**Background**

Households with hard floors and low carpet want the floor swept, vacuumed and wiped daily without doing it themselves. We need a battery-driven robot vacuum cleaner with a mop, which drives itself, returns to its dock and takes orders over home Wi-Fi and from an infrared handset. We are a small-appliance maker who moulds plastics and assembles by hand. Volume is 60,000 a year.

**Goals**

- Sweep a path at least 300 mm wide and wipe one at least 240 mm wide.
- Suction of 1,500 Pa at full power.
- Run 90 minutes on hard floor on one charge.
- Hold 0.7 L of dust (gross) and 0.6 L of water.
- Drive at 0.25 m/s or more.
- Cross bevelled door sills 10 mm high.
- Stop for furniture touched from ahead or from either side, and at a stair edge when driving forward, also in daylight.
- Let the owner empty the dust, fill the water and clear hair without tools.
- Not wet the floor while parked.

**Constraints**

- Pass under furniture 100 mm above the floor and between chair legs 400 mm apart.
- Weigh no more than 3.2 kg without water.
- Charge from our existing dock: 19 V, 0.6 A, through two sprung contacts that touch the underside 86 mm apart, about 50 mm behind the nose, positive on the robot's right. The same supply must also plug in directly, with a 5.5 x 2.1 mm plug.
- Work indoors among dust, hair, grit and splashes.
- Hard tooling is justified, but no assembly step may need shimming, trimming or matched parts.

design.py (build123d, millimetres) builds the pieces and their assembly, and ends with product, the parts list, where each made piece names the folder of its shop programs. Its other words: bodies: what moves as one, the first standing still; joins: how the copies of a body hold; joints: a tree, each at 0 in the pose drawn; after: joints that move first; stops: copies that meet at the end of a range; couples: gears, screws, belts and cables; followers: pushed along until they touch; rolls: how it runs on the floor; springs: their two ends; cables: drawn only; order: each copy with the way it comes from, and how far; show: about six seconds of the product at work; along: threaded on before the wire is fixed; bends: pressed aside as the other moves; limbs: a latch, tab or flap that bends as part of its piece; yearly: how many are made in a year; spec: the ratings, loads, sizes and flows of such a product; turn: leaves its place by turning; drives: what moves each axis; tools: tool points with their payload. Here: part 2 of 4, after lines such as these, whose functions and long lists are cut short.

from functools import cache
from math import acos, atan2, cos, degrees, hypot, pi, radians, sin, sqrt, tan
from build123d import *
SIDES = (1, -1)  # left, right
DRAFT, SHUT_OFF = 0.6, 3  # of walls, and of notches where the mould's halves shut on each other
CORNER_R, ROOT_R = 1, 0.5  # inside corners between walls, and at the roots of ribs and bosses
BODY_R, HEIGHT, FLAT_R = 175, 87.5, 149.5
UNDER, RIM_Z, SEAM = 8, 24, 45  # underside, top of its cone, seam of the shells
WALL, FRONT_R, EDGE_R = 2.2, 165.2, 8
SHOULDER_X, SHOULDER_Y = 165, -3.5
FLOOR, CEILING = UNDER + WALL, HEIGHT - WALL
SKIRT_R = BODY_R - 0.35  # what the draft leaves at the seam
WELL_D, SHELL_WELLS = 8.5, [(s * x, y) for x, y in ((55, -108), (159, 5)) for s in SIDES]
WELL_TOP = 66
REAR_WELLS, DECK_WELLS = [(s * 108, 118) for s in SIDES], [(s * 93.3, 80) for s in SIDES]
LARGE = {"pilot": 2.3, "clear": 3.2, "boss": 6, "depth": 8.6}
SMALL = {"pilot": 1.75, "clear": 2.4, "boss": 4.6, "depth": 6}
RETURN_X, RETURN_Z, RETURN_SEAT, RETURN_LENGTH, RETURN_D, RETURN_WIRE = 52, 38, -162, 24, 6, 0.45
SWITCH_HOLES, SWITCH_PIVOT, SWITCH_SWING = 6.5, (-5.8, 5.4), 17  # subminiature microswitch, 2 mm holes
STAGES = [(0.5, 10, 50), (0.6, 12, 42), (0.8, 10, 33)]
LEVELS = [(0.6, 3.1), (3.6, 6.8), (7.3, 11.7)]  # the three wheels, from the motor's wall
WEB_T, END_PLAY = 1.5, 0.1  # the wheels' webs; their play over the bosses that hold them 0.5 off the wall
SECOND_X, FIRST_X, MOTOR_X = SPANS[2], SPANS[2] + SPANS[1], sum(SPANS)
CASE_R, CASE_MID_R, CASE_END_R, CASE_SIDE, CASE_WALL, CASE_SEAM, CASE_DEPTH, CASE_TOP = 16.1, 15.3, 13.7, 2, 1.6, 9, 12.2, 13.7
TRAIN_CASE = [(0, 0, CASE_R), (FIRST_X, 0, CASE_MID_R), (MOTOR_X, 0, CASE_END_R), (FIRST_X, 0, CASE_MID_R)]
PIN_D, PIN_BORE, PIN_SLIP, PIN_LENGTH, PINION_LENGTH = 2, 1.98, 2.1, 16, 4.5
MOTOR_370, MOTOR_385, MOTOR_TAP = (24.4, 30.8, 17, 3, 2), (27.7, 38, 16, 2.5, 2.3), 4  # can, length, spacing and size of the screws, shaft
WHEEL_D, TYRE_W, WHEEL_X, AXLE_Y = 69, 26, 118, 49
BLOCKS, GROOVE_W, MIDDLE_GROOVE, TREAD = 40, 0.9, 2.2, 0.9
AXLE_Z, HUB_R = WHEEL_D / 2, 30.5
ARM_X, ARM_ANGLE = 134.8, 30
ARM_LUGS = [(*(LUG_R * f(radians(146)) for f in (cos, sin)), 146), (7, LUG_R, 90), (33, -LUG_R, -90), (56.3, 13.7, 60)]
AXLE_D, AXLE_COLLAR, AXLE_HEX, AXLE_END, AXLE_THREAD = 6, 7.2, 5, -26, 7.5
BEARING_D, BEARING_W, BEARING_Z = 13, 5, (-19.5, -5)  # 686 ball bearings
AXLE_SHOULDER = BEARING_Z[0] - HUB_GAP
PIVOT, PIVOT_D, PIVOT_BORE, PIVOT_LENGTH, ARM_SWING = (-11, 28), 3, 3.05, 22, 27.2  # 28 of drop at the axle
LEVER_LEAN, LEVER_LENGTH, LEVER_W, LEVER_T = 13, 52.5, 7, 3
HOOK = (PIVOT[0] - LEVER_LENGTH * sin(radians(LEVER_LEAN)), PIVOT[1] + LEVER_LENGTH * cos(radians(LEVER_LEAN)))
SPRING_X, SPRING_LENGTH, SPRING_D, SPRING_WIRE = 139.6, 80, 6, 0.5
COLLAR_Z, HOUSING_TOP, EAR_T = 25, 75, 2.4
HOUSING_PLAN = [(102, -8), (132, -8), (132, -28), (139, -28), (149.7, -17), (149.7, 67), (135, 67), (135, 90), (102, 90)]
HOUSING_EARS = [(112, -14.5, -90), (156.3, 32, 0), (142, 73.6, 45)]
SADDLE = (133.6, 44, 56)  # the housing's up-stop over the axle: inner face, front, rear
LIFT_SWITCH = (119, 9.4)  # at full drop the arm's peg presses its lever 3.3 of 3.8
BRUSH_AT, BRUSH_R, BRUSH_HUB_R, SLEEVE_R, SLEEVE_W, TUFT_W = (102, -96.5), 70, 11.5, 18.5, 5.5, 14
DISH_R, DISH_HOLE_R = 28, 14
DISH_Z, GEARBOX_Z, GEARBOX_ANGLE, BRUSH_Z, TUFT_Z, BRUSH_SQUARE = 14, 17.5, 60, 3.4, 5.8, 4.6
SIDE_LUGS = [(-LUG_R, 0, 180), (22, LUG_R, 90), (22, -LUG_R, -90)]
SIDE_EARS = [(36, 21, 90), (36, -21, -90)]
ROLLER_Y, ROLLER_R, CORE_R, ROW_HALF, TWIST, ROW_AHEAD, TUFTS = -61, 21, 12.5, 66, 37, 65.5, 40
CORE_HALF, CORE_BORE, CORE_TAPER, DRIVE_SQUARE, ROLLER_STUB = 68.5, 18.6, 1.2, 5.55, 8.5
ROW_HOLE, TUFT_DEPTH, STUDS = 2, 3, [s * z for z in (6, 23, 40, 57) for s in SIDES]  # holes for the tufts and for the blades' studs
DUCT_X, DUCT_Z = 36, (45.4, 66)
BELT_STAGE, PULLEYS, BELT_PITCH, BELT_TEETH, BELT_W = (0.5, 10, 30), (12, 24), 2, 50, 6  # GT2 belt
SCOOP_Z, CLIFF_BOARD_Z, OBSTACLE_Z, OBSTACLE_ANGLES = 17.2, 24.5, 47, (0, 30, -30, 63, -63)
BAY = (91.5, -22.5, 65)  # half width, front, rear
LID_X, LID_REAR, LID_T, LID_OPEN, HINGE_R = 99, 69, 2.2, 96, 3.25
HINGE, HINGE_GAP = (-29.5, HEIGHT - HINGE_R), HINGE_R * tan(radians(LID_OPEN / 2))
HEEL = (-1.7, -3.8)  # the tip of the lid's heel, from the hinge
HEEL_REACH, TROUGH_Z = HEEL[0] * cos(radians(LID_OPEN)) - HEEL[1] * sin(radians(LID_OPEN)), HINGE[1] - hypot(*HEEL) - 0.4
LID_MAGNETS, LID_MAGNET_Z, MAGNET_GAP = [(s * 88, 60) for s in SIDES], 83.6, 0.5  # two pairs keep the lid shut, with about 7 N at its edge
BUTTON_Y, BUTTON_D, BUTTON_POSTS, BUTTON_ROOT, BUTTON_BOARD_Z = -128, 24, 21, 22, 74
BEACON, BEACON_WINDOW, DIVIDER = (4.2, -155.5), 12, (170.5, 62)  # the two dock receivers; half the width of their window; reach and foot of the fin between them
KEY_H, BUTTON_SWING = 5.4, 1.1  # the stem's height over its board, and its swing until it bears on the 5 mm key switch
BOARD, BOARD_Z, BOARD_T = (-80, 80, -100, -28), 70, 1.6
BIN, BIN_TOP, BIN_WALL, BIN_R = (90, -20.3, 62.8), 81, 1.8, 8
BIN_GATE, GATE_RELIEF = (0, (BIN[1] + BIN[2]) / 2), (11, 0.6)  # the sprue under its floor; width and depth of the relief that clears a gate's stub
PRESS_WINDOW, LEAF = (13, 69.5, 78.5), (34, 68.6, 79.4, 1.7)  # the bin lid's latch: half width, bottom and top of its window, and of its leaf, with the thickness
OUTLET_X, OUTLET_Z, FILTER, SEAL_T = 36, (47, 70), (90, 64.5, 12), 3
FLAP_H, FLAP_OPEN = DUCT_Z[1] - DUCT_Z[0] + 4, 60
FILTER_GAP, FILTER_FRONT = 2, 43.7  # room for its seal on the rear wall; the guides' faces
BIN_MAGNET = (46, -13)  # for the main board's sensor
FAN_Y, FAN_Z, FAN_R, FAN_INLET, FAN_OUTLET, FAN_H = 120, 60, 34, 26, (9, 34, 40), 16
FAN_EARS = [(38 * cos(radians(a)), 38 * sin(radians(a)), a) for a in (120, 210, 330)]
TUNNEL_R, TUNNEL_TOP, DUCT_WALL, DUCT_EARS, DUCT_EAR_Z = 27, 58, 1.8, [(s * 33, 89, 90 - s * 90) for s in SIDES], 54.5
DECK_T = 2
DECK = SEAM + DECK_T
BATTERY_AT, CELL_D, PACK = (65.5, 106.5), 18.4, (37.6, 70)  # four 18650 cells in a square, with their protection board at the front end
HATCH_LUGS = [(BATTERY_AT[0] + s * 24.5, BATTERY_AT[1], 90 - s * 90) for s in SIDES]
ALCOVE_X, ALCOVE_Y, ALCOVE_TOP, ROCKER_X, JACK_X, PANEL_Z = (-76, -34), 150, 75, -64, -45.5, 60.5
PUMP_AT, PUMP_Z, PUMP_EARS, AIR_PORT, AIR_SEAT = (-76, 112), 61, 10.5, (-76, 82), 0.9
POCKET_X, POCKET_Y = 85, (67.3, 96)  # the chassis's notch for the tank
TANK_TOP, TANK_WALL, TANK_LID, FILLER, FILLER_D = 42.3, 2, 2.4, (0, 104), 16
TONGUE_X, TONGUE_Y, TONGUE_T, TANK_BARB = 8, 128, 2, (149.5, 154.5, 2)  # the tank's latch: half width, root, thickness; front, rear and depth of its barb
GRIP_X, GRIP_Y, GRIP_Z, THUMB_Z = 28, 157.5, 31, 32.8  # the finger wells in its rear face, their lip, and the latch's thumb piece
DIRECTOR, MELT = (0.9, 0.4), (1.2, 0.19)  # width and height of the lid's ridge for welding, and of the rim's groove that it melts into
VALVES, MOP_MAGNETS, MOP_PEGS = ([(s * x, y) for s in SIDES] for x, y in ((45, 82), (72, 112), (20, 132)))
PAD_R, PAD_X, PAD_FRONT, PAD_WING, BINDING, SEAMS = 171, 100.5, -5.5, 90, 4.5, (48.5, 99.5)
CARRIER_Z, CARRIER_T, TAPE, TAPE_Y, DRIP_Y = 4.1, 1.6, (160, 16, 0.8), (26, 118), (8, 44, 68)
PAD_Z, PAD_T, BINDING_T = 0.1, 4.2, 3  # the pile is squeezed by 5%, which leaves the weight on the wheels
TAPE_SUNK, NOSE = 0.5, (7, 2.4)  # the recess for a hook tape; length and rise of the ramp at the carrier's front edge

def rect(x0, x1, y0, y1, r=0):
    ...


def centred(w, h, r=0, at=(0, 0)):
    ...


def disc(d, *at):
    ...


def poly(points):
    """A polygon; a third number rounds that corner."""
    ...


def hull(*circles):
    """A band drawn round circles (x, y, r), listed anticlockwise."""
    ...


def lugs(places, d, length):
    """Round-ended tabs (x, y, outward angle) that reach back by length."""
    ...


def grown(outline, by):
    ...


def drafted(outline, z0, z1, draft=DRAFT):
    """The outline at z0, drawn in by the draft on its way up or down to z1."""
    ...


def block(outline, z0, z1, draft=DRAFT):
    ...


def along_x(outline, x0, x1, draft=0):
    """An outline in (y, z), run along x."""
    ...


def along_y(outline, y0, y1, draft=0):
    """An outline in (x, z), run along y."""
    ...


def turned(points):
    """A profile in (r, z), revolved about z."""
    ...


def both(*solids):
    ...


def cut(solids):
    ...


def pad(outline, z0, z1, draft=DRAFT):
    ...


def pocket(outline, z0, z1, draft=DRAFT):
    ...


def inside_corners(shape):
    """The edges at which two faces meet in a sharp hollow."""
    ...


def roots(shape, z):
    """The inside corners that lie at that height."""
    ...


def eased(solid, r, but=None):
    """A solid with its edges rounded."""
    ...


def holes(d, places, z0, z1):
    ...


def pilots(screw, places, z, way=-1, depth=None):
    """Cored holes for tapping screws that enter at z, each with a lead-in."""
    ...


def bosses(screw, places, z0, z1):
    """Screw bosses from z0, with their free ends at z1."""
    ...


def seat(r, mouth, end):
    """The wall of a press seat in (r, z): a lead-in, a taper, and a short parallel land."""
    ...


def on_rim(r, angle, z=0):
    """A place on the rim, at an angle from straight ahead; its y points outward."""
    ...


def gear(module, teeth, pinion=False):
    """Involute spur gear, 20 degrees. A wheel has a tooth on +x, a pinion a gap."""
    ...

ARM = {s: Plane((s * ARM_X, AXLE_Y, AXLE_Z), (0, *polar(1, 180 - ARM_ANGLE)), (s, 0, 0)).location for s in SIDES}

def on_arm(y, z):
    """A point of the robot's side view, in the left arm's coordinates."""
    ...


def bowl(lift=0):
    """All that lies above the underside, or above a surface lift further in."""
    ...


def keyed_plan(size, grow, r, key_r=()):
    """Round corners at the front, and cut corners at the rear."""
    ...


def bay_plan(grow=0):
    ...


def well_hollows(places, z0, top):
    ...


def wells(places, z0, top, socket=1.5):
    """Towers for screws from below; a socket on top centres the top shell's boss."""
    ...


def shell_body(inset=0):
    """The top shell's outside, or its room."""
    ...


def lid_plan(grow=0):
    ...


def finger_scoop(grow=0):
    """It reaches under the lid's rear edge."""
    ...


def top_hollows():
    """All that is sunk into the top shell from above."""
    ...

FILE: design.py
def shell_notches():
    """Open at the bottom: for the two ducts, the obstacle sensors, the dock receivers, the switch panel and the barb of the tank's latch."""
    def notch(outline, top):
        return block(outline, top, SEAM, -SHUT_OFF)

    return [
        notch(rect(-DUCT_X - 0.3, DUCT_X + 0.3, BAY[1] - 3, BAY[1] + 0.5), DUCT_Z[1] + 0.3),
        notch(rect(-OUTLET_X - 6.6, OUTLET_X + 6.6, BAY[2] - 0.5, BAY[2] + 3), OUTLET_Z[1] + 7.3),
        notch(rect(ALCOVE_X[0] + 2.2, ALCOVE_X[1] - 2.2, ALCOVE_Y, BODY_R), ALCOVE_TOP - 1.5),
        *[on_rim(FRONT_R - 1, a) * notch(centred(17.8, 7), OBSTACLE_Z + 10) for a in OBSTACLE_ANGLES[1:]],
        notch(rect(-BEACON_WINDOW, BEACON_WINDOW, -DIVIDER[0] - 2, 5 - FRONT_R), BUTTON_BOARD_Z),
        notch(rect(-TONGUE_X - 1, TONGUE_X + 1, BODY_R - 5, BODY_R + 1), SEAM + TANK_BARB[2] + 0.4),
    ]


def vent_slots():
    return [along_y(rect(FAN_OUTLET[0] + 1, FAN_OUTLET[1] - 1, z, z + 2.4, 1.1), 166, BODY_R + 5) for z in (FAN_Z + 0.8 + 4 * k for k in range(4))]


def make_top_shell():
    floor, y = HEIGHT - LID_T, HINGE[0]
    posts = [(s * BUTTON_POSTS, BUTTON_Y) for s in SIDES]
    with BuildPart() as p:
        add(shell_body())
        cut(shell_body(WALL))
        fillet(inside_corners(p.part).filter_by(lambda e: abs(e.center().X) > SHOULDER_X + 2), CORNER_R)
        # Backs of the lid's recess and hinge trough, and the walls of the bin bay
        pad(lid_plan(2.2), CEILING + 0.5, floor - 2)
        pad(rect(0.2 - LID_X, LID_X - 0.2, y - HINGE_GAP - 2.2, y + HEEL_REACH + 2.1), CEILING + 0.5, TROUGH_Z - 2.1)
        pad(bay_plan(2.3), floor - 1, SEAM)
        fillet(inside_corners(p.part).filter_by_position(Axis.X, -LID_X - 3, LID_X + 3).filter_by_position(Axis.Y, y - 10, LID_REAR + 3), CORNER_R)
        bosses(LARGE, SHELL_WELLS + REAR_WELLS, CEILING + 0.5, WELL_TOP)
        fillet(p.edges(Select.NEW), ROOT_R)
        cut(both(block(rect(LID_X - 0.2, LID_X + 4, y - 1.3, y + 1.3), floor - 3, CEILING, 0)))  # the way in for the lid's pins
        add(finger_scoop(2))
        fillet(p.edges(Select.NEW).sort_by(Axis.Y)[-1], CORNER_R)
        pad(disc(12, *LID_MAGNETS), floor - 1, LID_MAGNET_Z - MAGNET_GAP - 4.5)
        bosses(SMALL, posts, CEILING + 0.5, BUTTON_BOARD_Z + BOARD_T + 0.15)
        pad(Sketch([centred(PACK[0], 1.4, at=(BATTERY_AT[0], BATTERY_AT[1] + s * 22)).face() for s in SIDES]), CEILING + 0.5, DECK + PACK[0] + 0.4, 0)
        add(both(block(centred(9, 1.4, at=(LIFT_SWITCH[0], LIFT_SWITCH[1] - 2)), CEILING + 0.5, HOUSING_TOP + 6.3)))  # keeps each lift switch on its pegs
        cut(top_hollows())
        cut(shell_notches() + vent_slots())
        for z in (DIVIDER[1], BUTTON_BOARD_Z + 3):  # a fin shades each dock receiver from the other side
            pad(rect(-0.9, 0.9, -DIVIDER[0], 2.5 - FRONT_R), BUTTON_BOARD_Z, z)
        keeper = (disc(2 * FRONT_R - 0.9) - disc(2 * (FRONT_R - WALL) - 0.7)) & centred(RETURN_D, 30, at=(RETURN_X, RETURN_SEAT))
        add(both(block(keeper, SEAM, RETURN_Z + RETURN_D / 2 + 0.2)))  # over each bumper spring
        pilots(LARGE, SHELL_WELLS + REAR_WELLS, WELL_TOP, 1, 16.5)
        pilots(SMALL, posts, BUTTON_BOARD_Z + BOARD_T + 0.15, 1, 9)
    return p.part


def make_lid():
    """Open, it bears on the recess's edge and, with its heel, on the trough's rear wall, so the pins carry little."""
    floor, (y, z) = HEIGHT - LID_T, HINGE
    tip_y, tip_z = y + HEEL[0], z + HEEL[1]
    with BuildPart() as p:
        pad(lid_plan(-0.3) & rect(-200, 200, y, 200), floor, HEIGHT, 0)
        cut(both(block(rect(LID_X - 2.3, LID_X, y, y + 1.6), floor, HEIGHT, 0)))
        add(along_x(disc(2 * HINGE_R, HINGE) & rect(y - 5, y + 0.5, floor, HEIGHT + 1), 2.3 - LID_X, LID_X - 2.3))
        add(both(along_x(disc(2 * HINGE_R, HINGE), LID_X - 13, LID_X - 2.3)))
        pad(Sketch([rect(s * 60 - 0.7, s * 60 + 0.7, BAY[1] + 8, BAY[2] - 6).face() for s in SIDES]), floor, BIN_TOP + BIN_WALL + 0.1)
        heel = poly([(tip_y - 0.08, floor + 0.5), (tip_y, tip_z), (tip_y + 0.5, tip_z - 0.05), (tip_y + 1.3, tip_z + 0.3), (tip_y + 1.38, floor + 0.5)])
        add(along_x(heel, -LID_X, LID_X) & block(rect(12 - LID_X, LID_X - 12, y - 5, y + 5), floor + 0.5, TROUGH_Z))
        pad(disc(8.6, *LID_MAGNETS), floor, LID_MAGNET_Z, 0)
        holes(6.1, LID_MAGNETS, LID_MAGNET_Z, LID_MAGNET_Z + 2)
        cut(both(along_x(disc(PIN_BORE, HINGE), LID_X - 11, LID_X - 2)))
    return p.part


def make_button():
    """A cap on two leaves; the sleeves of their frame are clamped above the button board."""
    r, top, under, board_top = BUTTON_D / 2, CEILING, CEILING - 1.1, BUTTON_BOARD_Z + BOARD_T
    posts, root = [(s * BUTTON_POSTS, BUTTON_Y) for s in SIDES], BUTTON_Y + BUTTON_ROOT
    with BuildPart() as p:
        with Locations((0, BUTTON_Y)):
            add(turned([(0, HEIGHT), (r - 0.05, HEIGHT, 0.8), (r, top), (r + 1.3, top), (r + 1.3, under), (r - 1.4, under), (r - 1.5, HEIGHT - 1.5), (1.1, HEIGHT - 1.5), (1, board_top + KEY_H), (0, board_top + KEY_H)]))
        with BuildSketch() as frame:
            add(rect(-BUTTON_POSTS - 2, BUTTON_POSTS + 2, BUTTON_Y, root + 4) - rect(2 - BUTTON_POSTS, BUTTON_POSTS - 2, BUTTON_Y - 1, root))
            add([rect(s * 3.5, s * 6.5, BUTTON_Y + r - 0.8, root + 1) for s in SIDES])
        pad(frame.sketch, top, under, 0)
        pad(disc(7.6, *posts), top, board_top)
        pocket(disc(5.2, *posts), top, board_top)
    return p.part


# ---------------------------------------------------------------- rear deck and air way


def hatch_plan(grow=0):
    return centred(PACK[0] + 0.4 + 2 * grow, PACK[1] + 0.4 + 2 * grow, 0.6 + grow, BATTERY_AT)


def pump_feet():
    return [(PUMP_AT[0] + s * PUMP_EARS, PUMP_AT[1]) for s in SIDES]


def fan_feet():
    return [(x, FAN_Y + y) for x, y, _ in FAN_EARS]


def deck_hollows():
    """All that is sunk into the deck from below."""
    relief = centred(GATE_RELIEF[0], 2 * GATE_RELIEF[1], at=(BATTERY_AT[0], BATTERY_AT[1] + PACK[1] / 2 + 0.4))  # for the battery cover's gate
    return [*well_hollows(REAR_WELLS, SEAM, WELL_TOP), block(hatch_plan(0.2), SEAM, DECK + 17), *drafted(lugs(HATCH_LUGS, 7.6, 5), SEAM, SEAM + 3.5), block(relief, SEAM, DECK)]


def air_way():
    return Pos(*AIR_PORT, SEAM) * turned([(0, 0), (3.6, 0), (3.55, AIR_SEAT), (0.7, AIR_SEAT), (0.6, DECK_T + 5.8), (0, DECK_T + 5.8)])


def alcove():
    """The switch panel's recess, with the cut-outs for a 19 x 12.7 rocker and an M8 jack."""
    recess = along_y(rect(ALCOVE_X[0] + 1.5, ALCOVE_X[1] - 1.5, DECK + 0.1, ALCOVE_TOP - 1.7, 2), 180, ALCOVE_Y, DRAFT)
    recess = recess.fillet(ROOT_R, recess.faces().sort_by(Axis.Y)[0].edges())
    cutouts = [centred(12.7, 19, at=(ROCKER_X, PANEL_Z)), disc(8.1, (JACK_X, PANEL_Z))]
    return [recess, *[along_y(c, ALCOVE_Y, ALCOVE_Y - 2.4) for c in cutouts]]


def make_rear_deck():
    r, (front, rear, depth) = SKIRT_R - WALL - 0.4, TANK_BARB
    catch = rect(-TONGUE_X - 1, TONGUE_X + 1, front - 0.3, rear + 0.05)
    with BuildPart() as p:
        with BuildSketch() as plan:
            Circle(r)
            add(rect(-200, 200, POCKET_Y[1] - 2.2, 200) + rect(-99, 99, BAY[2] + 2.3, 200) + rect(-OUTLET_X - 6.3, OUTLET_X + 6.3, BAY[2] - 0.3, 200), mode=Mode.INTERSECT)
        pad(plan.sketch, SEAM, DECK, 0)
        pad(hatch_plan(1.9), DECK, DECK + 17)
        pad(lugs(HATCH_LUGS, 10.6, 3), DECK, SEAM + 5.2)
        wells(REAR_WELLS, DECK, WELL_TOP)
        bosses(LARGE, DECK_WELLS, DECK, SEAM + 9.8)
        bosses(LARGE, fan_feet(), DECK, FAN_Z)
        bosses(LARGE, DUCT_EARS, DECK, DUCT_EAR_Z)
        bosses(SMALL, pump_feet(), DECK, PUMP_Z - 0.8)
        fillet(roots(p.part, DECK), ROOT_R)
        bosses(SMALL, HATCH_LUGS, DECK, SEAM + 10.5)
        pad(disc(2 * r - 0.3) & rect(*ALCOVE_X, ALCOVE_Y - 2, 200), DECK, ALCOVE_TOP)
        fillet(roots(p.part, DECK).filter_by(GeomType.LINE), ROOT_R)
        pad((disc(2 * r - 0.6) - disc(2 * r - 3.6)) & rect(-200, 200, POCKET_Y[1] + 2, 200), DECK, DECK + 2.8, 2)
        cut(deck_hollows() + alcove())
        # Square pocket for the barb of the tank's latch
        pad(grown(catch, 1.6), DECK, SEAM + depth + 2, 0)
        pocket(catch, SEAM, SEAM + depth + 0.4, 0)
        # Nipple for the pump's tube, over the seat of the air seal
        add(Pos(*AIR_PORT, DECK) * turned([(0, 0), (5.4, 0), (5.2, AIR_SEAT), (1.5, AIR_SEAT), (1.4, 5.2), (1.2, 5.8), (0, 5.8)]))
        cut(air_way())
        pilots(LARGE, DECK_WELLS, SEAM, 1)
        pilots(SMALL, HATCH_LUGS, SEAM + 3.5, 1, 5.8)
        pilots(LARGE, fan_feet(), FAN_Z, depth=13)
        pilots(LARGE, DUCT_EARS, DUCT_EAR_Z, depth=8.2)
        pilots(SMALL, pump_feet(), PUMP_Z - 0.8)
    return p.part


def make_battery_cover():
    with BuildPart() as p:
        pad(hatch_plan(-0.1), SEAM, DECK, 0)
        pad(lugs(HATCH_LUGS, 7, 5), SEAM, DECK, 0)
        pad(disc(6.7, *HATCH_LUGS), DECK, SEAM + 3.5, 3)
        holes(4.7, HATCH_LUGS, SEAM, SEAM + 2)
        holes(SMALL["clear"], HATCH_LUGS, SEAM, SEAM + 3.5)
    return p.part


def duct_body(inset=0):
    """Plenum behind the filter, and the tunnel that runs under the fan."""
    x, r, edge = OUTLET_X + 6.3 - inset, TUNNEL_R - inset, CORNER_R + DUCT_WALL - inset
    plenum = block(rect(-x, x, BAY[2] - 0.4 + inset, FAN_Y - FAN_R - 3 - inset), DECK, OUTLET_Z[1] + 7 - inset)
    tunnel = block(disc(2 * r, (0, FAN_Y)) + rect(-r, r, BAY[2] + 8, FAN_Y), DECK, TUNNEL_TOP - inset)
    return eased(plenum, min(edge, 1.5), DECK) + eased(tunnel, edge, DECK)


def duct_mouth():
    return block(rect(-OUTLET_X, OUTLET_X, BAY[2] - 1, BAY[2] + 4), OUTLET_Z[1], DECK, -SHUT_OFF)


def make_fan_duct():
    with BuildPart() as p:
        add(duct_body())
        fillet(inside_corners(p.part), CORNER_R)
        pad(lugs(DUCT_EARS, 7, 6), DUCT_EAR_Z, DUCT_EAR_Z + 2, 0)
        cut([duct_body(DUCT_WALL), duct_mouth()])
        holes(FAN_INLET, [(0, FAN_Y)], TUNNEL_TOP - 2, TUNNEL_TOP)
        holes(LARGE["clear"], DUCT_EARS, DUCT_EAR_Z, DUCT_EAR_Z + 2)
    return p.part


def make_exhaust_duct():
    """A soft boot from the fan's outlet to the vents."""
    x0, x1, y = FAN_OUTLET
    with BuildPart() as p:
        add(along_y(rect(x0 - 1.8, x1 + 1.8, FAN_Z - 1.8, FAN_Z + FAN_H + 1.8, 2), FAN_Y + y - 4, 180, DRAFT))
        cut(along_y(rect(x0 + 0.2, x1 - 0.2, FAN_Z + 0.2, FAN_Z + FAN_H - 0.2), FAN_Y + y - 4, 180, DRAFT))
        add(shell_body(WALL), mode=Mode.INTERSECT)
    return p.part


def seal(outer, inner):
    with BuildPart() as p:
        pad(outer - inner, 0, SEAL_T, 0)
    return p.part


def make_inlet_seal():
    height = DUCT_Z[1] - DUCT_Z[0]
    return seal(centred(2 * DUCT_X + 3, height + 3, 3), centred(2 * DUCT_X - 6, height - 6, 2))


def make_outlet_seal():
    height = OUTLET_Z[1] - OUTLET_Z[0]
    return seal(centred(2 * OUTLET_X + 11, height + 11, 3), centred(2 * OUTLET_X, height, 2))


def make_filter_seal():
    return seal(centred(*FILTER[:2], 1), centred(FILTER[0] - 8, FILTER[1] - 8, 1))


def make_fan_seal():
    return seal(disc(FAN_INLET + 16), disc(FAN_INLET + 1))


# ---------------------------------------------------------------- dust bin


def bin_plan(inset=0):
    return keyed_plan(BIN, -inset, BIN_R - inset, [BIN_R - inset])


def bin_ports():
    """Through the front wall and through the rear: air ports, and windows for the lid's press tab and its barb."""
    press, catch = rect(-PRESS_WINDOW[0], *PRESS_WINDOW), rect(-10, 10, BIN_TOP - 5.2, BIN_TOP - 2.6)
    inlet, outlet = rect(3 - DUCT_X, DUCT_X - 3, DUCT_Z[0] + 3, DUCT_Z[1] - 3, 2), rect(-OUTLET_X, OUTLET_X, *OUTLET_Z, 2)
    return [along_y(o, BIN[1] + 2.3, BIN[1] - 3) for o in (inlet, press)], [along_y(o, BIN[2] - 2.3, BIN[2] + 3) for o in (outlet, catch)]


def make_dust_bin():
    x, front, rear, top = FILTER[0] / 2 + 0.3, FILTER_FRONT, BIN[2] - 1.1, FLOOR + 42
    with BuildPart() as p:
        add(eased(block(bin_plan(), BIN_TOP, FLOOR), CORNER_R + BIN_WALL, BIN_TOP))
        cut(eased(block(bin_plan(BIN_WALL), BIN_TOP, FLOOR + BIN_WALL), CORNER_R, BIN_TOP))
        # Guides that the mesh and the filter slide into
        add(both(block(poly([(x, rear), (x, front), (x - 4, front), (x - 4, front - 2), (x + 2, front - 2), (x + 2, rear)]), FLOOR + BIN_WALL, top)))
        fillet(inside_corners(p.part).filter_by_position(Axis.Y, front + 1, BIN[2]), ROOT_R)
        cut(sum(bin_ports(), []))
    return p.part


def finger_wells(grow=0):
    middle = (BIN[1] + BIN[2]) / 2
    return Sketch([rect(-22 - grow, 22 + grow, middle + s * (4 - grow), middle + s * (20 + grow), 4 + grow).face() for s in SIDES])


BIN_LIP = BIN_WALL + 0.15


def leaf_slit():
    """Frees the latch's leaf from the bin lid's plate."""
    y = BIN[1] + BIN_LIP
    return along_y(rect(-LEAF[0], LEAF[0], LEAF[2], BIN_TOP), y + LEAF[3] + 0.1, BIN[1] - 1)


def make_bin_lid():
    """About 6 N on the press tab frees its square ledge; the lid then swings off the rear barb."""
    top, lip = BIN_TOP + BIN_WALL, BIN_LIP
    (span, low, _, t), ledge = LEAF, PRESS_WINDOW[2] - 0.15
    with BuildPart() as p:
        pad(bin_plan(), BIN_TOP, top, 0)
        add(block(bin_plan(lip), BIN_TOP, BIN_TOP - 4.4) - block(bin_plan(lip + 1.4), BIN_TOP - 4.4, BIN_TOP))
        pad(finger_wells(1.6), BIN_TOP, top - 14, 2)
        fillet(inside_corners(p.part).filter_by(lambda e: bin_plan(lip + 0.5).face().is_inside((*tuple(e @ 0.5)[:2], 0))), CORNER_R)
        barb = [(-0.5, 2.7), (0.95, 2.7), (0.95, 3.3), (-0.1, 4.4), (-0.5, 4.4)]
        add(along_x(poly([(BIN[2] - lip + out, BIN_TOP - down) for out, down in barb]), -9, 9))
        # A leaf between two ribbed posts carries the tab, which stands 0.5 proud of the bin's wall
        y = BIN[1] + lip
        pad(rect(-span - 6, span + 6, y, y + t), BIN_TOP, low)
        add(both(block(rect(span + 2.2, span + 3.8, y + 0.5, y + 8), BIN_TOP, low + 1)))
        cut(leaf_slit())
        tab = [(-0.5, 0), (1.1, 0), (2.45, 2.7), (2.45, 4.5), (-0.1, 8.4), (-0.5, 8.4)]
        add(along_x(poly([(y - out, ledge - down) for out, down in tab]), 0.5 - PRESS_WINDOW[0], PRESS_WINDOW[0] - 0.5) & block(rect(0.6 - PRESS_WINDOW[0], PRESS_WINDOW[0] - 0.6, y - 5, y + 5), ledge, low))
        # Two fingers hold the filters down, and wedge their top against the seal
        face, over = FILTER_FRONT + 0.6, FLOOR + BIN_WALL + FILTER[1] + 0.4
        finger = poly([(face - 3.5, BIN_TOP), (face - 3.3, over - 6), (face - 2, over - 6), (face, over - 2.5), (face + 0.04, over), (face + 13, over), (face + 13.1, BIN_TOP)])
        add(both(along_x(finger, 40, 48) & block(rect(42.9, 44.3, 0, BIN[2]), BIN_TOP, over - 7)))
        cut([eased(well, CORNER_R, top) for well in drafted(finger_wells(), top, top - 12.4, 2)])
        pad(disc(10.4, BIN_MAGNET), BIN_TOP, top - 4.2)
        holes(8.1, [BIN_MAGNET], top, top - 3)
    return p.part


def make_inlet_flap():
    """Glued along its top edge; the air stream lifts it, and it keeps the dust in when the fan stops."""
    with BuildPart() as p:
        pad(centred(2 * DUCT_X, FLAP_H, 2), 0, 0.5, 0)
    return p.part


# ---------------------------------------------------------------- water tank and mop


def tank_plan(inset=0, tongue=POCKET_X - 0.6):
    with BuildSketch() as s:
        Circle(SKIRT_R - inset)
        add(rect(-200, 200, POCKET_Y[1] + 0.6 + inset, 200) + rect(inset - tongue, tongue - inset, POCKET_Y[0] + 0.6 + inset, 200), mode=Mode.INTERSECT)
        fillet(s.vertices().filter_by(lambda v: abs(v.X) > POCKET_X + 10), 6 - inset)
        fillet(s.vertices().group_by(Axis.Y)[0], 5 - inset)
    return s.sketch


def grip_plan(grow=0):
    """The dry well at the tank's rear: a slot under the latch, and a finger well on each side of it."""
    x = TONGUE_X + 1 + grow
    return rect(-x, x, TONGUE_Y - grow, BODY_R + 4 + grow) + rect(-GRIP_X - grow, GRIP_X + grow, GRIP_Y - grow, BODY_R + 4 + grow)


def wet_plan(inset):
    return tank_plan(inset) - grip_plan(inset)


def weld_line(width):
    return wet_plan((TANK_WALL - width) / 2) - wet_plan((TANK_WALL + width) / 2)


def grip_opening():
    """The rear wall stays as a lip for the fingers, and is lower under the thumb piece."""
    x, y = TONGUE_X + 1, (GRIP_Y + 5, BODY_R + 4)
    return block(rect(-GRIP_X, GRIP_X, *y), TANK_TOP, GRIP_Z, SHUT_OFF) + block(rect(-x, x, y[0] + 1, y[1] - 1), GRIP_Z, THUMB_Z - 7.4, SHUT_OFF)


def make_water_tank():
    floor = UNDER + TANK_WALL
    with BuildPart() as p:
        add(block(tank_plan(), TANK_TOP, UNDER - 1) & bowl())
        for room, r in ((wet_plan(TANK_WALL), CORNER_R), (tank_plan(TANK_WALL) & grip_plan(), ROOT_R)):
            cut(block(room, TANK_TOP, UNDER) & bowl(TANK_WALL))
            fillet(inside_corners(p.part), r)
        cut(grip_opening())
        pocket(weld_line(MELT[0]), TANK_TOP, TANK_TOP - MELT[1], 0)
        pad(disc(9.4, *VALVES, *MOP_MAGNETS, *MOP_PEGS), floor - 0.5, UNDER + 4.6)
        pad(Sketch([rect(s * 58 - 0.8, s * 58 + 0.8, 92, 132).face() for s in SIDES]), floor - 0.5, floor + 18)  # baffles
        fillet(roots(p.part, floor), ROOT_R)
        holes(6.1, MOP_MAGNETS, UNDER, UNDER + 3)
        holes(5.3, MOP_PEGS, UNDER, UNDER + 3)
        holes(5.6, VALVES, UNDER, UNDER + 4.6)
    return p.part


def plug_plan(grow=0, tab=15):
    """The filler plug's flange, with its tab toward +x."""
    return hull((0, 0, FILLER_D / 2 + 3.5 + grow), (tab, 0, 5 + grow))


def thumb_width():
    return block(rect(-TONGUE_X, TONGUE_X, GRIP_Y - 5, BODY_R - 0.5), TANK_TOP, THUMB_Z - 2, 3)

def rail_leads():
    """Bevels under the front of the lid's two runners."""
    y = POCKET_Y[0]
    return both(along_x(poly([(y, TANK_TOP), (y + 9, TANK_TOP), (y, TANK_TOP + 1.5)]), POCKET_X - 0.5, POCKET_X + 3))


def make_tank_lid(welded=True):
    """Its runners ride on the chassis. 5 N down on the thumb piece draws the square barb out of the deck.
    It is moulded with a ridge, which the ultrasonic weld melts into the groove of the tank's rim."""
    top, under, (front, rear, depth) = TANK_TOP + TANK_LID, TANK_TOP, TANK_BARB
    back, end = GRIP_Y + 0.5, BODY_R - 1.5
    with BuildPart() as p:
        pad(tank_plan(tongue=POCKET_X + 1.9) - grip_plan(), under, top, 0)
        cut(rail_leads())
        pad(wet_plan(TANK_WALL + 0.1) - wet_plan(TANK_WALL + 1.4), under, under - 2, 0)
        pad(Pos(*FILLER) * plug_plan(2.5, 21), under, under - 2, 0)
        pocket(Pos(*FILLER) * plug_plan(0.5, 21), top, under, 0)
        holes(FILLER_D, [FILLER], top, under - 2)
        holes(2, [AIR_PORT], top, under)
        # Latch: tongue, barb and thumb piece
        tongue = [(TONGUE_Y - 1, under), (back + 2, under), (back + 2, under + TONGUE_T), (rear, under + TONGUE_T), (rear, SEAM + depth), (rear - 0.8, SEAM + depth), (front, under + TONGUE_T), (TONGUE_Y - 1, under + TONGUE_T)]
        add(along_x(poly(tongue), -TONGUE_X, TONGUE_X))
        thumb = [(back, under), (back + 0.3, THUMB_Z - 1.6, 1.5), (end, THUMB_Z - 1.6), (end, THUMB_Z + 0.6), (end - 1.2, THUMB_Z + 0.6), (end - 2, THUMB_Z), (back + 2.3, THUMB_Z), (back + 2, under)]
        add(along_x(poly(thumb), -GRIP_X, GRIP_X) & thumb_width())
        (width, height), slope = (MELT, 0) if welded else (DIRECTOR, 40)
        pad(weld_line(width), under, under - height, slope)
    return p.part


def make_filler_plug():
    r, z = FILLER_D / 2, TANK_TOP
    with BuildPart() as p:
        pad(plug_plan(), z, z + 1.8, 0)
        add(turned([(r + 0.3, z), (r + 0.3, z - 2.1), (r + 0.7, z - 2.5), (r - 0.5, z - 4.5), (r - 1.8, z - 4.5), (r - 1.9, z)]))
    return p.part


def make_air_seal():
    """A ring under the deck; the tank slides in under its bevelled foot and squeezes it."""
    foot = TANK_TOP + TANK_LID - 0.3
    with BuildPart() as p:
        add(turned([(1.2, foot), (2.7, foot), (3.45, SEAM), (3.5, SEAM + AIR_SEAT), (1.25, SEAM + AIR_SEAT)]))
    return p.part


def pad_plan(inset=0, wings=0):
    """T-shaped: a tongue between the wheels, and wings out to the rim."""
    with BuildSketch() as s:
        Circle(PAD_R + wings - inset)
        add(rect(-200, 200, PAD_WING + inset, 200) + rect(inset - PAD_X, PAD_X - inset, PAD_FRONT + inset, 200), mode=Mode.INTERSECT)
        tips, front = s.vertices().filter_by(lambda v: abs(v.X) > PAD_X + 10), s.vertices().group_by(Axis.Y)[0]
        fillet(tips, 9 - inset)
        fillet([s.vertices().sort_by_distance(v)[0] for v in front], 7 - inset)
        fillet(s.vertices().filter_by(lambda v: abs(abs(v.X) - PAD_X + inset) + abs(v.Y - PAD_WING - inset) < 0.1), 2 + inset)
    return s.sketch


def nose_ramp(lift=0):
    """What the ramp takes from the carrier's front edge."""
    (length, rise), y, z = NOSE, PAD_FRONT + 0.5, CARRIER_Z + lift
    return along_x(poly([(y - 1, CARRIER_Z), *([(y + length, CARRIER_Z)] if lift else []), (y + length, z), (y - 1, z + rise * (1 + 1 / length))]), -PAD_X - 1, PAD_X + 1)


def make_mop_carrier():
    top, rib = CARRIER_Z + CARRIER_T, UNDER - 0.3
    with BuildPart() as p:
        pad(pad_plan(0.5, 2.5), CARRIER_Z, rib)
        cut(block(pad_plan(2, 2.5), rib, top) - nose_ramp(CARRIER_T))
        pad(Sketch([rect(x - 0.6, x + 0.6, PAD_FRONT + 1.5, y).face() for x, y in ((-80, 151), (0, 172), (80, 151))]), top, rib, 0)
        cut(nose_ramp())
        pocket(Sketch([centred(TAPE[0] + 0.6, TAPE[1] + 0.6, at=(0, y)).face() for y in TAPE_Y]), CARRIER_Z, CARRIER_Z + TAPE_SUNK, 0)
        for x, y in VALVES:  # channels from the valves to the drip holes
            pad(hull((x, DRIP_Y[0] + 1, 6), (x, y, 6)) - hull((x, DRIP_Y[0] + 1, 4.8), (x, y, 4.8)), top, rib, 0)
            holes(1.6, [(x, d) for d in DRIP_Y], CARRIER_Z, top)
        pad(disc(9, *MOP_MAGNETS), top, UNDER, 0)
        holes(6.1, MOP_MAGNETS, UNDER, UNDER - 3)
        add([Pos(*peg) * turned([(1.3, top), (2.5, top), (2.45, UNDER + 2), (2.1, UNDER + 2.6), (1.4, UNDER + 2.6)]) for peg in MOP_PEGS])
    return p.part


def make_mop_cloth():
    with BuildPart() as p:
        pad(pad_plan(BINDING), 0, PAD_T, 0)
    return p.part


def make_pad_binding():
    """At the front it turns up against the carrier's ramp."""
    front, hem, top = PAD_FRONT - 0.1, PAD_FRONT + BINDING - 0.3, CARRIER_Z + NOSE[1] - 0.2
    with BuildPart() as p:
        pad(pad_plan() - pad_plan(BINDING), 0, top, 0)
        add(along_x(poly([(200, 0), (200, BINDING_T), (hem, BINDING_T), (front, top), (front, top - 1.8), (hem, 0)]), -200, 200), mode=Mode.INTERSECT)
    return p.part


# ---------------------------------------------------------------- gears and their cases


def motor_pinion(stage, size):
    with BuildPart() as p:
        pad(gear(*stage[:2], True), 0, PINION_LENGTH, 0)
        holes(size[4], [(0, 0)], 0, PINION_LENGTH)
    return p.part


def make_motor_pinion():
    return motor_pinion(STAGES[0], MOTOR_370)


def make_roller_pinion():
    return motor_pinion(BELT_STAGE, MOTOR_385)


def compound_gear(k):
    """The wheel of stage k with the pinion of the next, running on a steel pin."""
    (low, high), (module, _, teeth), top = LEVELS[k], STAGES[k], LEVELS[k + 1][1] + 0.2
    with BuildPart() as p:
        pad(gear(module, teeth), low, high, 0)
        pad(gear(*STAGES[k + 1][:2], True), high, top, 0)
        web_recess(module * teeth / 2, low, high)
        pin_bore(low, top)
    return p.part


def web_recess(pitch_r, low, high):
    """It leaves a hub as the thrust face, and sinks the gate."""
    cut(turned([(2.6, low), (pitch_r - 2.3, low), (pitch_r - 2.5, high - WEB_T), (2.8, high - WEB_T)]))


def pin_bore(z0, z1):
    r = PIN_D / 2 + 0.06
    cut(turned([(0, z0), (r + 0.3, z0), (r, z0 + 0.3), (r, z1), (0, z1)]))


def make_first_gear():
    return compound_gear(0)


def make_second_gear():
    return compound_gear(1)


def output_wheel():
    (low, high), (module, _, teeth) = LEVELS[2], STAGES[2]
    pad(gear(module, teeth), low, high, 0)
    cut(turned([(4.8, high), (10.2, high), (10, low + 2), (5, low + 2)]))


def make_axle_gear():
    """Pressed on the axle's knurl, up to its collar."""
    r, (low, top) = AXLE_D / 2 - 0.04, LEVELS[2]
    with BuildPart() as p:
        output_wheel()
        cut(turned([(0, low), (r + 0.3, low), (r, low + 0.3), (r, top), (0, top)]))
    return p.part


def make_brush_gear():
    """With its shaft: a stub in the case, a journal in the cover, and a square for the brush."""
    foot = GEARBOX_Z + CASE_TOP
    with BuildPart() as p:
        output_wheel()
        add(turned([(0, -1.4), (1.7, -1.4), (1.95, -1), (1.95, 0.2), (3, 0.2), (3.1, LEVELS[2][0]), (4.6, LEVELS[2][0]), (4.6, CASE_DEPTH), (3.45, CASE_DEPTH), (3.38, foot - 11.5), (0, foot - 11.5)]))
        pad(centred(BRUSH_SQUARE + 0.08, BRUSH_SQUARE + 0.08, 0.5), foot - 11.5, foot - BRUSH_Z - 2.2)
        chamfer(p.edges().group_by(Axis.Z)[-1], 0.35)
        pocket(disc(2.2), -1.4, 17)
    return p.part


def case_plan(circles, inset=0):
    return hull(*[(x, y, r - inset) for x, y, r in circles])


def gear_case(circles, places, motor, pins):
    """A cup with the motor's seat, lugs for the cover's screws, a lap round its rim, and bosses for pins."""
    x = max(c[0] for c in circles)
    pad(case_plan(circles), CASE_SEAM, -CASE_WALL)
    pad(lugs(places, SMALL["boss"] + 0.2, 3), CASE_SEAM, -CASE_WALL)
    pad(case_plan(circles, CASE_SIDE / 2 + 0.04), CASE_SEAM, CASE_SEAM + 1)
    cut(eased(block(case_plan(circles, CASE_SIDE), CASE_SEAM + 1, 0), ROOT_R, CASE_SEAM + 1))
    holes(6.5, [(x, 0)], -CASE_WALL, 0)
    holes(motor[3] + 0.2, [(x, s * motor[2] / 2) for s in SIDES], -CASE_WALL, 0)
    for x, z0, z1 in pins:
        add(turned([(0, z0), (2.2, z0), (2.4, z1), (0, z1)]).moved(Pos(x, 0)))


def gear_cover(circles, places):
    pad(case_plan(circles), CASE_SEAM, CASE_TOP)
    pad(lugs(places, SMALL["boss"] + 0.2, 3), CASE_SEAM, CASE_SEAM + CASE_WALL, 0)
    pocket(case_plan(circles, CASE_SIDE), CASE_SEAM, CASE_DEPTH)
    pocket(case_plan(circles, CASE_SIDE / 2 - 0.04), CASE_SEAM, CASE_SEAM + 1.1)
    holes(SMALL["clear"], places, CASE_SEAM, CASE_SEAM + CASE_WALL)


def pin_holes(xs, z0, z1, d):
    """From z0, where the pin enters, to z1."""
    way = 1 if z1 > z0 else -1
    cut([Pos(x, 0) * turned([(0, z0), (d / 2 + 0.3, z0), (d / 2, z0 + way * 0.3), (d / 2, z1), (0, z1)]) for x in xs])


def pin_profile(d, length):
    r, c = d / 2, d / 10
    return [(0, 0), (r - c, 0), (r, c), (r, length - c), (r - c, length), (0, length)]


def make_gear_pin():
    """Knurled at its foot, where it is pressed into plastic; the lid turns on two of them."""
    return revolved(pin_profile(PIN_D, PIN_LENGTH))


def make_pivot_pin():
    """Knurled at its top, where it is pressed into plastic; the roller's stub is a third."""
    return revolved(pin_profile(PIVOT_D, PIVOT_LENGTH))


PIN_Z = CASE_TOP - PIN_LENGTH


def train_case(places):
    seats = [(FIRST_X, PIN_Z - 1, LEVELS[0][0] - END_PLAY), (SECOND_X, PIN_Z - 1, LEVELS[1][0] - END_PLAY)]
    gear_case(TRAIN_CASE, places, MOTOR_370, seats)
    for x, _, z in seats:
        pin_holes([x], z, PIN_Z, PIN_BORE)
    pilots(SMALL, places, CASE_SEAM, depth=9)


def train_cover(places):
    gear_cover(TRAIN_CASE, places)
    pad(disc(4.8, (FIRST_X, 0)), CASE_DEPTH, LEVELS[1][1] + 0.4)
    pin_holes([FIRST_X], LEVELS[1][1] + 0.4, CASE_TOP, PIN_SLIP)
    pin_holes([SECOND_X], CASE_DEPTH, CASE_TOP, PIN_SLIP)
    pocket(centred(PIN_SLIP + 0.3, PIN_SLIP, PIN_D / 2, (FIRST_X, 0)), LEVELS[1][1] + 0.4, CASE_TOP, 0)  # a slot takes up the pins' spacing


# ---------------------------------------------------------------- wheel modules


def lever_plan(grow=0):
    """From the pivot up to the spring, with its web to the case."""
    pivot, hook, r = on_arm(*PIVOT), on_arm(*HOOK), LEVER_W / 2 + grow
    knee = [a + (b - a) * 0.55 for a, b in zip(pivot, hook)]
    return hull((*pivot, r), (*hook, r)) + hull((*pivot, r - 0.1), (MOTOR_X - 6, 0, 9), (*knee, r - 0.1))


def make_left_gear_arm(drilled=True):
    """The pivot's cored hole is drilled straight, so that the arm can't cock on its pin."""
    pivot, hook, back = on_arm(*PIVOT), on_arm(*HOOK), -CASE_WALL
    r, (outer, inner) = BEARING_D / 2 - 0.04, BEARING_Z
    with BuildPart() as p:
        train_case(ARM_LUGS)
        pad(lever_plan() - case_plan(TRAIN_CASE, 0.9), back, back + LEVER_T)
        fillet(roots(p.part, back + LEVER_T).filter_by(lambda e: not e.is_closed), ROOT_R)
        pad(hull((*pivot, 0.9), (MOTOR_X - 1, CASE_END_R + 0.3, 0.9)), back + 1, CASE_SEAM - 1)
        with Locations(pivot):
            add(turned([(0, back - 0.7), (3.4, back - 0.7), (3.4, back + 1), (3.45, back + 1), (3.3, CASE_TOP + 0.9), (0, CASE_TOP + 0.9)]))
            cut(turned([(0, back - 0.7), (1.85, back - 0.7), (1.45, back - 0.3), (1.25, CASE_TOP + 0.3), (1.85, CASE_TOP + 0.9), (0, CASE_TOP + 0.9)]))
        if drilled:
            holes(PIVOT_BORE, [pivot], back - 0.7, CASE_TOP + 0.9)
        with Locations(hook):  # pegs: inboard for the lift switch, outboard for the spring
            pad(disc(3), back, back - 10)
            pad(disc(3), back, back + LEVER_T + 6.5)
        # Boss for the axle's two bearings
        pad(disc(17.4), back, outer)
        fillet(roots(p.part, back).sort_by(SortBy.LENGTH)[-1], CORNER_R)
        cut(turned([(0, 0), *seat(r, 0, inner), (5.7, inner), (5.9, outer + BEARING_W), *seat(r, outer, outer + BEARING_W)[::-1], (0, outer)]))
    return p.part


def make_right_gear_arm(drilled=True):
    with BuildPart() as p:
        add(make_left_gear_arm(drilled))
        mirror(about=Plane.XZ, mode=Mode.REPLACE)
    return p.part


def make_left_arm_cover():
    with BuildPart() as p:
        train_cover(ARM_LUGS)
    return p.part


def make_right_arm_cover():
    with BuildPart() as p:
        add(make_left_arm_cover())
        mirror(about=Plane.XZ, mode=Mode.REPLACE)
    return p.part


def axle_profile(stock=0):
    """stock: what the bearings' seat has a side before it is ground."""
    r, collar, (low, top) = AXLE_D / 2, AXLE_COLLAR / 2, LEVELS[2]
    return [(0, AXLE_SHOULDER), (r + stock, AXLE_SHOULDER), (r + stock, 0), (collar, 0), (collar, low), (r, low), (r, top - 0.5), (r - 0.4, top), (0, top)]


def make_wheel_axle():
    """Hexagon and M2.5 thread for the hub, knurl for the gear, a seat ground to js5 for two 686 bearings; the collar stops on an inner ring."""
    with BuildPart() as p:
        add(turned(axle_profile()))
        with BuildSketch(Plane.XY.offset(AXLE_END)):
            RegularPolygon(AXLE_HEX / 2, 6, major_radius=False)
        extrude(amount=AXLE_SHOULDER - AXLE_END)
        holes(2.5, [(0, 0)], AXLE_END, AXLE_END + AXLE_THREAD)
        holes(2.05, [(0, 0)], AXLE_END, AXLE_END + AXLE_THREAD + 1.5)
    return p.part


def tyre_keys():
    return Sketch([(Rot(0, 0, 60 * k) * rect(HUB_R - 1.4, HUB_R + 0.9, -1.5, 1.5)).face() for k in range(6)])


def make_wheel_hub():
    """z points outboard from the middle of the tyre."""
    half, shift = TYRE_W / 2, ARM_X - WHEEL_X
    face, seat, nose = -half - 1, AXLE_END + shift, AXLE_SHOULDER + shift
    with BuildPart() as p:
        add(turned([(1.35, seat - 1.8), (4, seat - 1.8), (4.3, face), (HUB_R + 1.2, face), (HUB_R + 1.2, -half), (HUB_R + 0.14, -half), (HUB_R - 0.14, half), (HUB_R - 0.2, half + 0.8), (HUB_R - 0.9, half + 1.5), (HUB_R - 1.9, half + 1.5), (HUB_R - 2.3, face + 1.8, CORNER_R), (5.8, face + 1.8, CORNER_R), (5.3, nose - 1), (4, nose - 1), (4, nose), (1.35, nose)]))
        with PolarLocations(0, 6):
            add(along_y(poly([(5, face + 1), (HUB_R - 1.5, face + 1), (HUB_R - 1.5, 2), (11, nose - 2), (5, nose - 2)]), -0.8, 0.8) & block(rect(0, 40, -0.75, 0.75), face, 10))
        fillet(inside_corners(p.part).filter_by_position(Axis.Z, face + 1.5, nose - 1.5).filter_by(lambda e: e.geom_type != GeomType.CIRCLE), ROOT_R)
        pad(tyre_keys(), -half, half)
        with BuildSketch() as socket:
            RegularPolygon(AXLE_HEX / 2 + 0.1, 6, major_radius=False)
        pocket(socket.sketch, nose, seat)
    return p.part


def make_tyre():
    """Moulded over the hub and its six keys, so that the mould sets the diameter that the robot rides on."""
    half, r = TYRE_W / 2, WHEEL_D / 2
    with BuildPart() as p:
        add(turned([(HUB_R + 0.14, -half), (r - 0.3, -half, 1.2), (r, -MIDDLE_GROOVE / 2), (r - 0.5, -MIDDLE_GROOVE / 2 + 0.4), (r - 0.5, MIDDLE_GROOVE / 2 - 0.4), (r, MIDDLE_GROOVE / 2), (r - 0.3, half, 1.2), (HUB_R - 0.14, half)]))
        for s in SIDES:  # two rows of blocks, half a pitch apart
            groove = block(rect(r - TREAD - 0.2, r + 1, -GROOVE_W / 2 - 0.1, GROOVE_W / 2 + 0.1), s * half, s * 0.3)
            cut([Rot(0, 0, (k + s / 4) * 360 / BLOCKS) * groove for k in range(BLOCKS)])
        pocket(tyre_keys(), -half, half)
    return p.part


def lever_edge(lean, side):
    """Where the arm's lever, leaning back by lean, meets the top of the housing's roof."""
    return PIVOT[0] + (HOUSING_TOP - PIVOT[1]) * tan(radians(lean)) + side * LEVER_W / 2 / cos(radians(lean))


ANCHOR_Y = HOOK[0] + 1.5 + SPRING_LENGTH


def housing_room():
    """With the notch for the motor's tail."""
    return [eased(block(poly(HOUSING_PLAN), COLLAR_Z, HOUSING_TOP - 1.6), CORNER_R, COLLAR_Z), block(rect(97, 106, -7.6, 35), COLLAR_Z, HOUSING_TOP - 2.8, SHUT_OFF)]


def housing_cross_holes():
    return [along_x(disc(PIVOT_D - 0.04, PIVOT), 129.5, 160), along_x(disc(2, (ANCHOR_Y + 3, HOOK[1])), SPRING_X - 1.2, 160)]


def make_left_wheel_housing():
    lever_x = ARM_X - CASE_WALL
    with BuildPart() as p:
        with BuildSketch() as plan:
            add(grown(poly(HOUSING_PLAN), 1.7))
            fillet(plan.vertices(), CORNER_R + 1.6)
        add(eased(block(plan.sketch, COLLAR_Z, HOUSING_TOP), ROOT_R, COLLAR_Z))
        pad(lugs(HOUSING_EARS, 7.4, 7.5), COLLAR_Z, COLLAR_Z + EAR_T, 0)
        cut(housing_room()[0])
        # The gear case rides on a saddle over the axle; a rib above it takes a tread on the top shell straight to the wheel
        x, front, rear = SADDLE
        saddle = block(rect(x, HOUSING_PLAN[4][0] + 0.5, front, rear), HOUSING_TOP - 1, AXLE_Z + 10) - block(rect(x + 1.9, 160, front + 1.9, rear - 1.9, CORNER_R), AXLE_Z + 10, HOUSING_TOP - 1)
        add(saddle - [ARM[1] * block(case_plan(TRAIN_CASE), CASE_SEAM, -CASE_WALL), ARM[1] * block(case_plan(TRAIN_CASE, -0.4), CASE_SEAM, CASE_TOP + 3, 0)])
        pad(rect(SPRING_X + 4.5, SPRING_X + 6.5, front, rear), HOUSING_TOP, CEILING - 0.3)
        pad(rect(113, 114.8, 34, 84), HOUSING_TOP, CEILING - 1)  # keeps the leads off the spring
        fillet(inside_corners(p.part).filter_by_position(Axis.Z, AXLE_Z + 25, HEIGHT), ROOT_R)
        cut(housing_room()[1])
        # The slot's rear end stops the arm's drop; the cross slot lets its pegs through
        slot = rect(lever_x - 0.5, lever_x + LEVER_T + 0.6, lever_edge(-LEVER_LEAN, -1) - 0.8, lever_edge(ARM_SWING - LEVER_LEAN, 1))
        pocket(slot + rect(lever_x - 10.8, lever_x + LEVER_T + 7.5, -7, -1.5, CORNER_R), HOUSING_TOP - 1.7 - CORNER_R, HOUSING_TOP, 0)
        pad(rect(SPRING_X - 1, SPRING_X + 1, ANCHOR_Y - 0.05, ANCHOR_Y + 6.5), HOUSING_TOP, HOOK[1] + 3)
        pad(disc(2.04, *[(LIFT_SWITCH[0] + s * SWITCH_HOLES / 2, LIFT_SWITCH[1]) for s in SIDES]), HOUSING_TOP, HOUSING_TOP + 2.9, 0)
        cut(housing_cross_holes())
        holes(LARGE["clear"], HOUSING_EARS, COLLAR_Z, COLLAR_Z + EAR_T)
    return p.part


def make_right_wheel_housing():
    with BuildPart() as p:
        add(make_left_wheel_housing())
        mirror(about=Plane.YZ, mode=Mode.REPLACE)
    return p.part


def coil(d, wire, length):
    with BuildPart() as p:
        pad(disc(d) - disc(d - 2 * wire), 0, length, 0)
    return p.part


def make_wheel_spring():
    return coil(SPRING_D, SPRING_WIRE, SPRING_LENGTH)


def make_bumper_spring():
    return coil(RETURN_D, RETURN_WIRE, RETURN_LENGTH)


# ---------------------------------------------------------------- side brushes


def make_side_gear_case():
    with BuildPart() as p:
        train_case(SIDE_LUGS)
        add(drafted(lugs(SIDE_EARS, 7, 5) - case_plan(TRAIN_CASE, 0.9), -CASE_WALL, 0, 0))
        holes(LARGE["clear"], SIDE_EARS, -CASE_WALL, 0)
        pin_holes([0], 0, -CASE_WALL, 4.05)
    return p.part


def make_side_gear_cover():
    """Its ring centres the gearbox in the chassis's dish."""
    end = GEARBOX_Z + CASE_TOP - 12.3
    with BuildPart() as p:
        train_cover(SIDE_LUGS)
        add(turned([(DISH_HOLE_R - 1.6, CASE_TOP), (DISH_HOLE_R - 0.25, CASE_TOP), (DISH_HOLE_R - 0.3, CASE_TOP + 2), (DISH_HOLE_R - 0.7, CASE_TOP + 2.5), (DISH_HOLE_R - 1.5, CASE_TOP + 2.5)]))
        pad(disc(10.4), CASE_TOP, end)
        cut(turned([(0, CASE_DEPTH), (3.9, CASE_DEPTH), (3.55, CASE_DEPTH + 0.4), (3.48, end), (0, end)]))
    return p.part


TUFT_ROOT, SLEEVE_TOP = centred(3.2, 2.2, 0.6, (0, TUFT_Z)), TUFT_Z + 2.4


def make_brush_hub():
    """Moulded over the roots of three tufts."""
    r, top, socket = BRUSH_HUB_R, 14.5, 11.4
    with BuildPart() as p:
        add(turned([(0, BRUSH_Z), (r - 0.2, BRUSH_Z, 4), (r, SLEEVE_TOP), (r - 0.2, top), (r - 1.9, top), (r - 2.3, SLEEVE_TOP), (4.6, SLEEVE_TOP), (4.5, socket), (0, socket)]))
        sleeve = block(rect(r - 4, SLEEVE_R, -SLEEVE_W / 2, SLEEVE_W / 2, 0.8), SLEEVE_TOP, BRUSH_Z + 0.2, 2)
        add([Rot(0, 0, 120 * k) * sleeve for k in range(3)])
        cut([Rot(0, 0, 120 * k) * along_x(TUFT_ROOT, r - 2, SLEEVE_R + 1) for k in range(3)])
        cut(turned([(3, BRUSH_Z), (3.8, BRUSH_Z), (3.6, BRUSH_Z + 0.3), (3.2, BRUSH_Z + 0.3)]))
        pocket(centred(BRUSH_SQUARE - 0.14, BRUSH_SQUARE - 0.14, 0.5), socket, BRUSH_Z + 2)  # stretched over the shaft's square
    return p.part


def make_brush_tuft():
    """Nylon bristles, fused at the root, in three layers that fan out and dip to the floor."""
    root, length = SLEEVE_R + 1.5, BRUSH_R - SLEEVE_R - 1
    with BuildPart() as p:
        add(along_x(TUFT_ROOT, BRUSH_HUB_R - 2, root))
        for count, spread, z0, z1 in ((9, 0.85, -0.75, 0), (10, 1, -0.2, 1.5), (7, 0.7, 0.35, 2.9)):
            tips = [(k / (count - 1) - 0.5) * spread * TUFT_W for k in range(count)]
            points = [(0, -1.4)]
            for k, y in enumerate(tips):
                end = sqrt(length**2 - y**2) - 1.2 * (k % 2)
                points += [(end, y - 0.25), (end, y + 0.25)]
                if k < count - 1:
                    mid = (y + tips[k + 1]) / 2
                    points.append((length * 0.22, mid * (0.22 + 0.78 * 2.8 / (spread * TUFT_W))))
            dip = degrees(atan2(TUFT_Z + z0 - z1, length))
            add(Pos(root - 0.5, 0, TUFT_Z + z0) * Rot(0, dip, 0) * block(poly(points + [(0, 1.4)]), 0, 0.45, 0))
    return p.part


# ---------------------------------------------------------------- roller


def chevron(section, reach=ROW_HALF):
    """A section about +x, run along the roller and twisted back toward both ends."""
    half = Solid.extrude_linear_with_rotation((Rot(0, 0, -TWIST / 2) * section).face(), (0, 0, 0), (0, 0, reach), TWIST * reach / ROW_HALF)
    return half.fuse(half.mirror(Plane.XY))


def row_foot(play=0.0, top=CORE_R):
    """The groove that a blade sits in."""
    floor = CORE_R - 1.1 + play
    return [(top, 1.1 - play + (top - floor) * 1.3), (floor, 1.1 - play), (floor, play - 1.1), (top, play - 1.1 - (top - floor) * 1.3)]


def on_row(z):
    """A place on the chevron about +x; its z points outward from the roller's axis."""
    return Pos(0, 0, z) * Rot(0, 0, TWIST * (abs(z) / ROW_HALF - 0.5)) * Rot(0, 90, 0)


TUFT_PLACES = [(k + 0.5) * 2 * (ROW_HALF - 0.5) / TUFTS - ROW_HALF + 0.5 for k in range(TUFTS)]


def row_holes():
    """For the studs of three blades, and for three rows of tufts between them."""
    return [Rot(0, 0, start + 120 * k) * on_row(z) for start, places in ((0, STUDS), (60, TUFT_PLACES)) for k in range(3) for z in places]


def bore_r(z):
    return CORE_BORE / 2 - CORE_TAPER * (z + CORE_HALF) / (2 * CORE_HALF)


def make_roller_core(drilled=True):
    """The square peg fits its socket over the first 2 mm, and tapers beyond so that the roller swings in."""
    r, band = CORE_BORE / 2, CORE_HALF + 4.3
    with BuildPart() as p:
        with BuildSketch() as section:
            Circle(CORE_R)
            with PolarLocations(0, 3):
                add(poly(row_foot(top=CORE_R + 0.2)), mode=Mode.SUBTRACT)
        add(chevron(section.sketch))
        for s in SIDES:
            pad(disc(2 * CORE_R + 0.6), s * ROW_HALF, s * CORE_HALF, 0)
        square = centred(DRIVE_SQUARE, DRIVE_SQUARE, 0.6)
        pad(square, band, CORE_HALF, -DRAFT)
        pad(square, band, CORE_HALF + 7, 10)
        cut(turned([(0, -CORE_HALF), (r + 0.4, -CORE_HALF), (r, 0.4 - CORE_HALF), (bore_r(CORE_HALF - 2.5), CORE_HALF - 2.5), (0, CORE_HALF - 2.5)]))
        if drilled:
            drill = block(disc(ROW_HOLE), r - CORE_TAPER - 0.5, CORE_R + 0.5, 0)
            cut([place * drill for place in row_holes()])
    return p.part


def make_roller_blade():
    """Its studs are pushed through the core's wall, and their heads spread behind it."""
    neck = ROW_HOLE / 2 - 0.02
    with BuildPart() as p:
        add(chevron(poly(row_foot(0.05, CORE_R - 0.2) + [(CORE_R, -0.8), (ROLLER_R - 0.1, -0.45), (ROLLER_R - 0.1, 0.45), (CORE_R, 0.8)])))
        for z in STUDS:
            head = bore_r(z) - 0.2
            add(on_row(z) * turned([(0, head - 1.6), (0.7, head - 1.6), (1.6, head - 0.3), (1.6, head), (neck, head), (neck, CORE_R - 0.7), (0, CORE_R - 0.7)]))
    return p.part


def make_bristle_strip():
    """A row of tufts, each folded over a wire staple that is driven into the wall of its hole; their tips mingle."""
    r, root, tip = ROW_HOLE / 2 + 0.045, CORE_R - TUFT_DEPTH, ROLLER_R - 0.08
    tuft = turned([(0, root), (r, root), (r, CORE_R), (1.8, tip), (0, tip)])
    with BuildPart() as p:
        add([on_row(z) * tuft for z in TUFT_PLACES])
    return p.part


def make_roller_plug():
    r, z, pin = CORE_BORE / 2, -CORE_HALF, PIVOT_D / 2 - 0.02
    end = z - ROLLER_STUB + PIVOT_LENGTH
    with BuildPart() as p:
        add(turned([(pin + 0.3, z - 1.5), (CORE_R + 1, z - 1.5), (CORE_R + 1, z), (r - 0.04, z, 0.5), (r - 0.11, z + 7), (r - 0.4, z + 7.5), (r - 1.5, z + 7.5), (r - 1.6, z, 0.75), (3.3, z, 0.75), (3.1, end + 1.5), (0, end + 1.5), (0, end), (pin, end), (pin, z + 6), (pin + 0.07, z - 1.2)]))
    return p.part
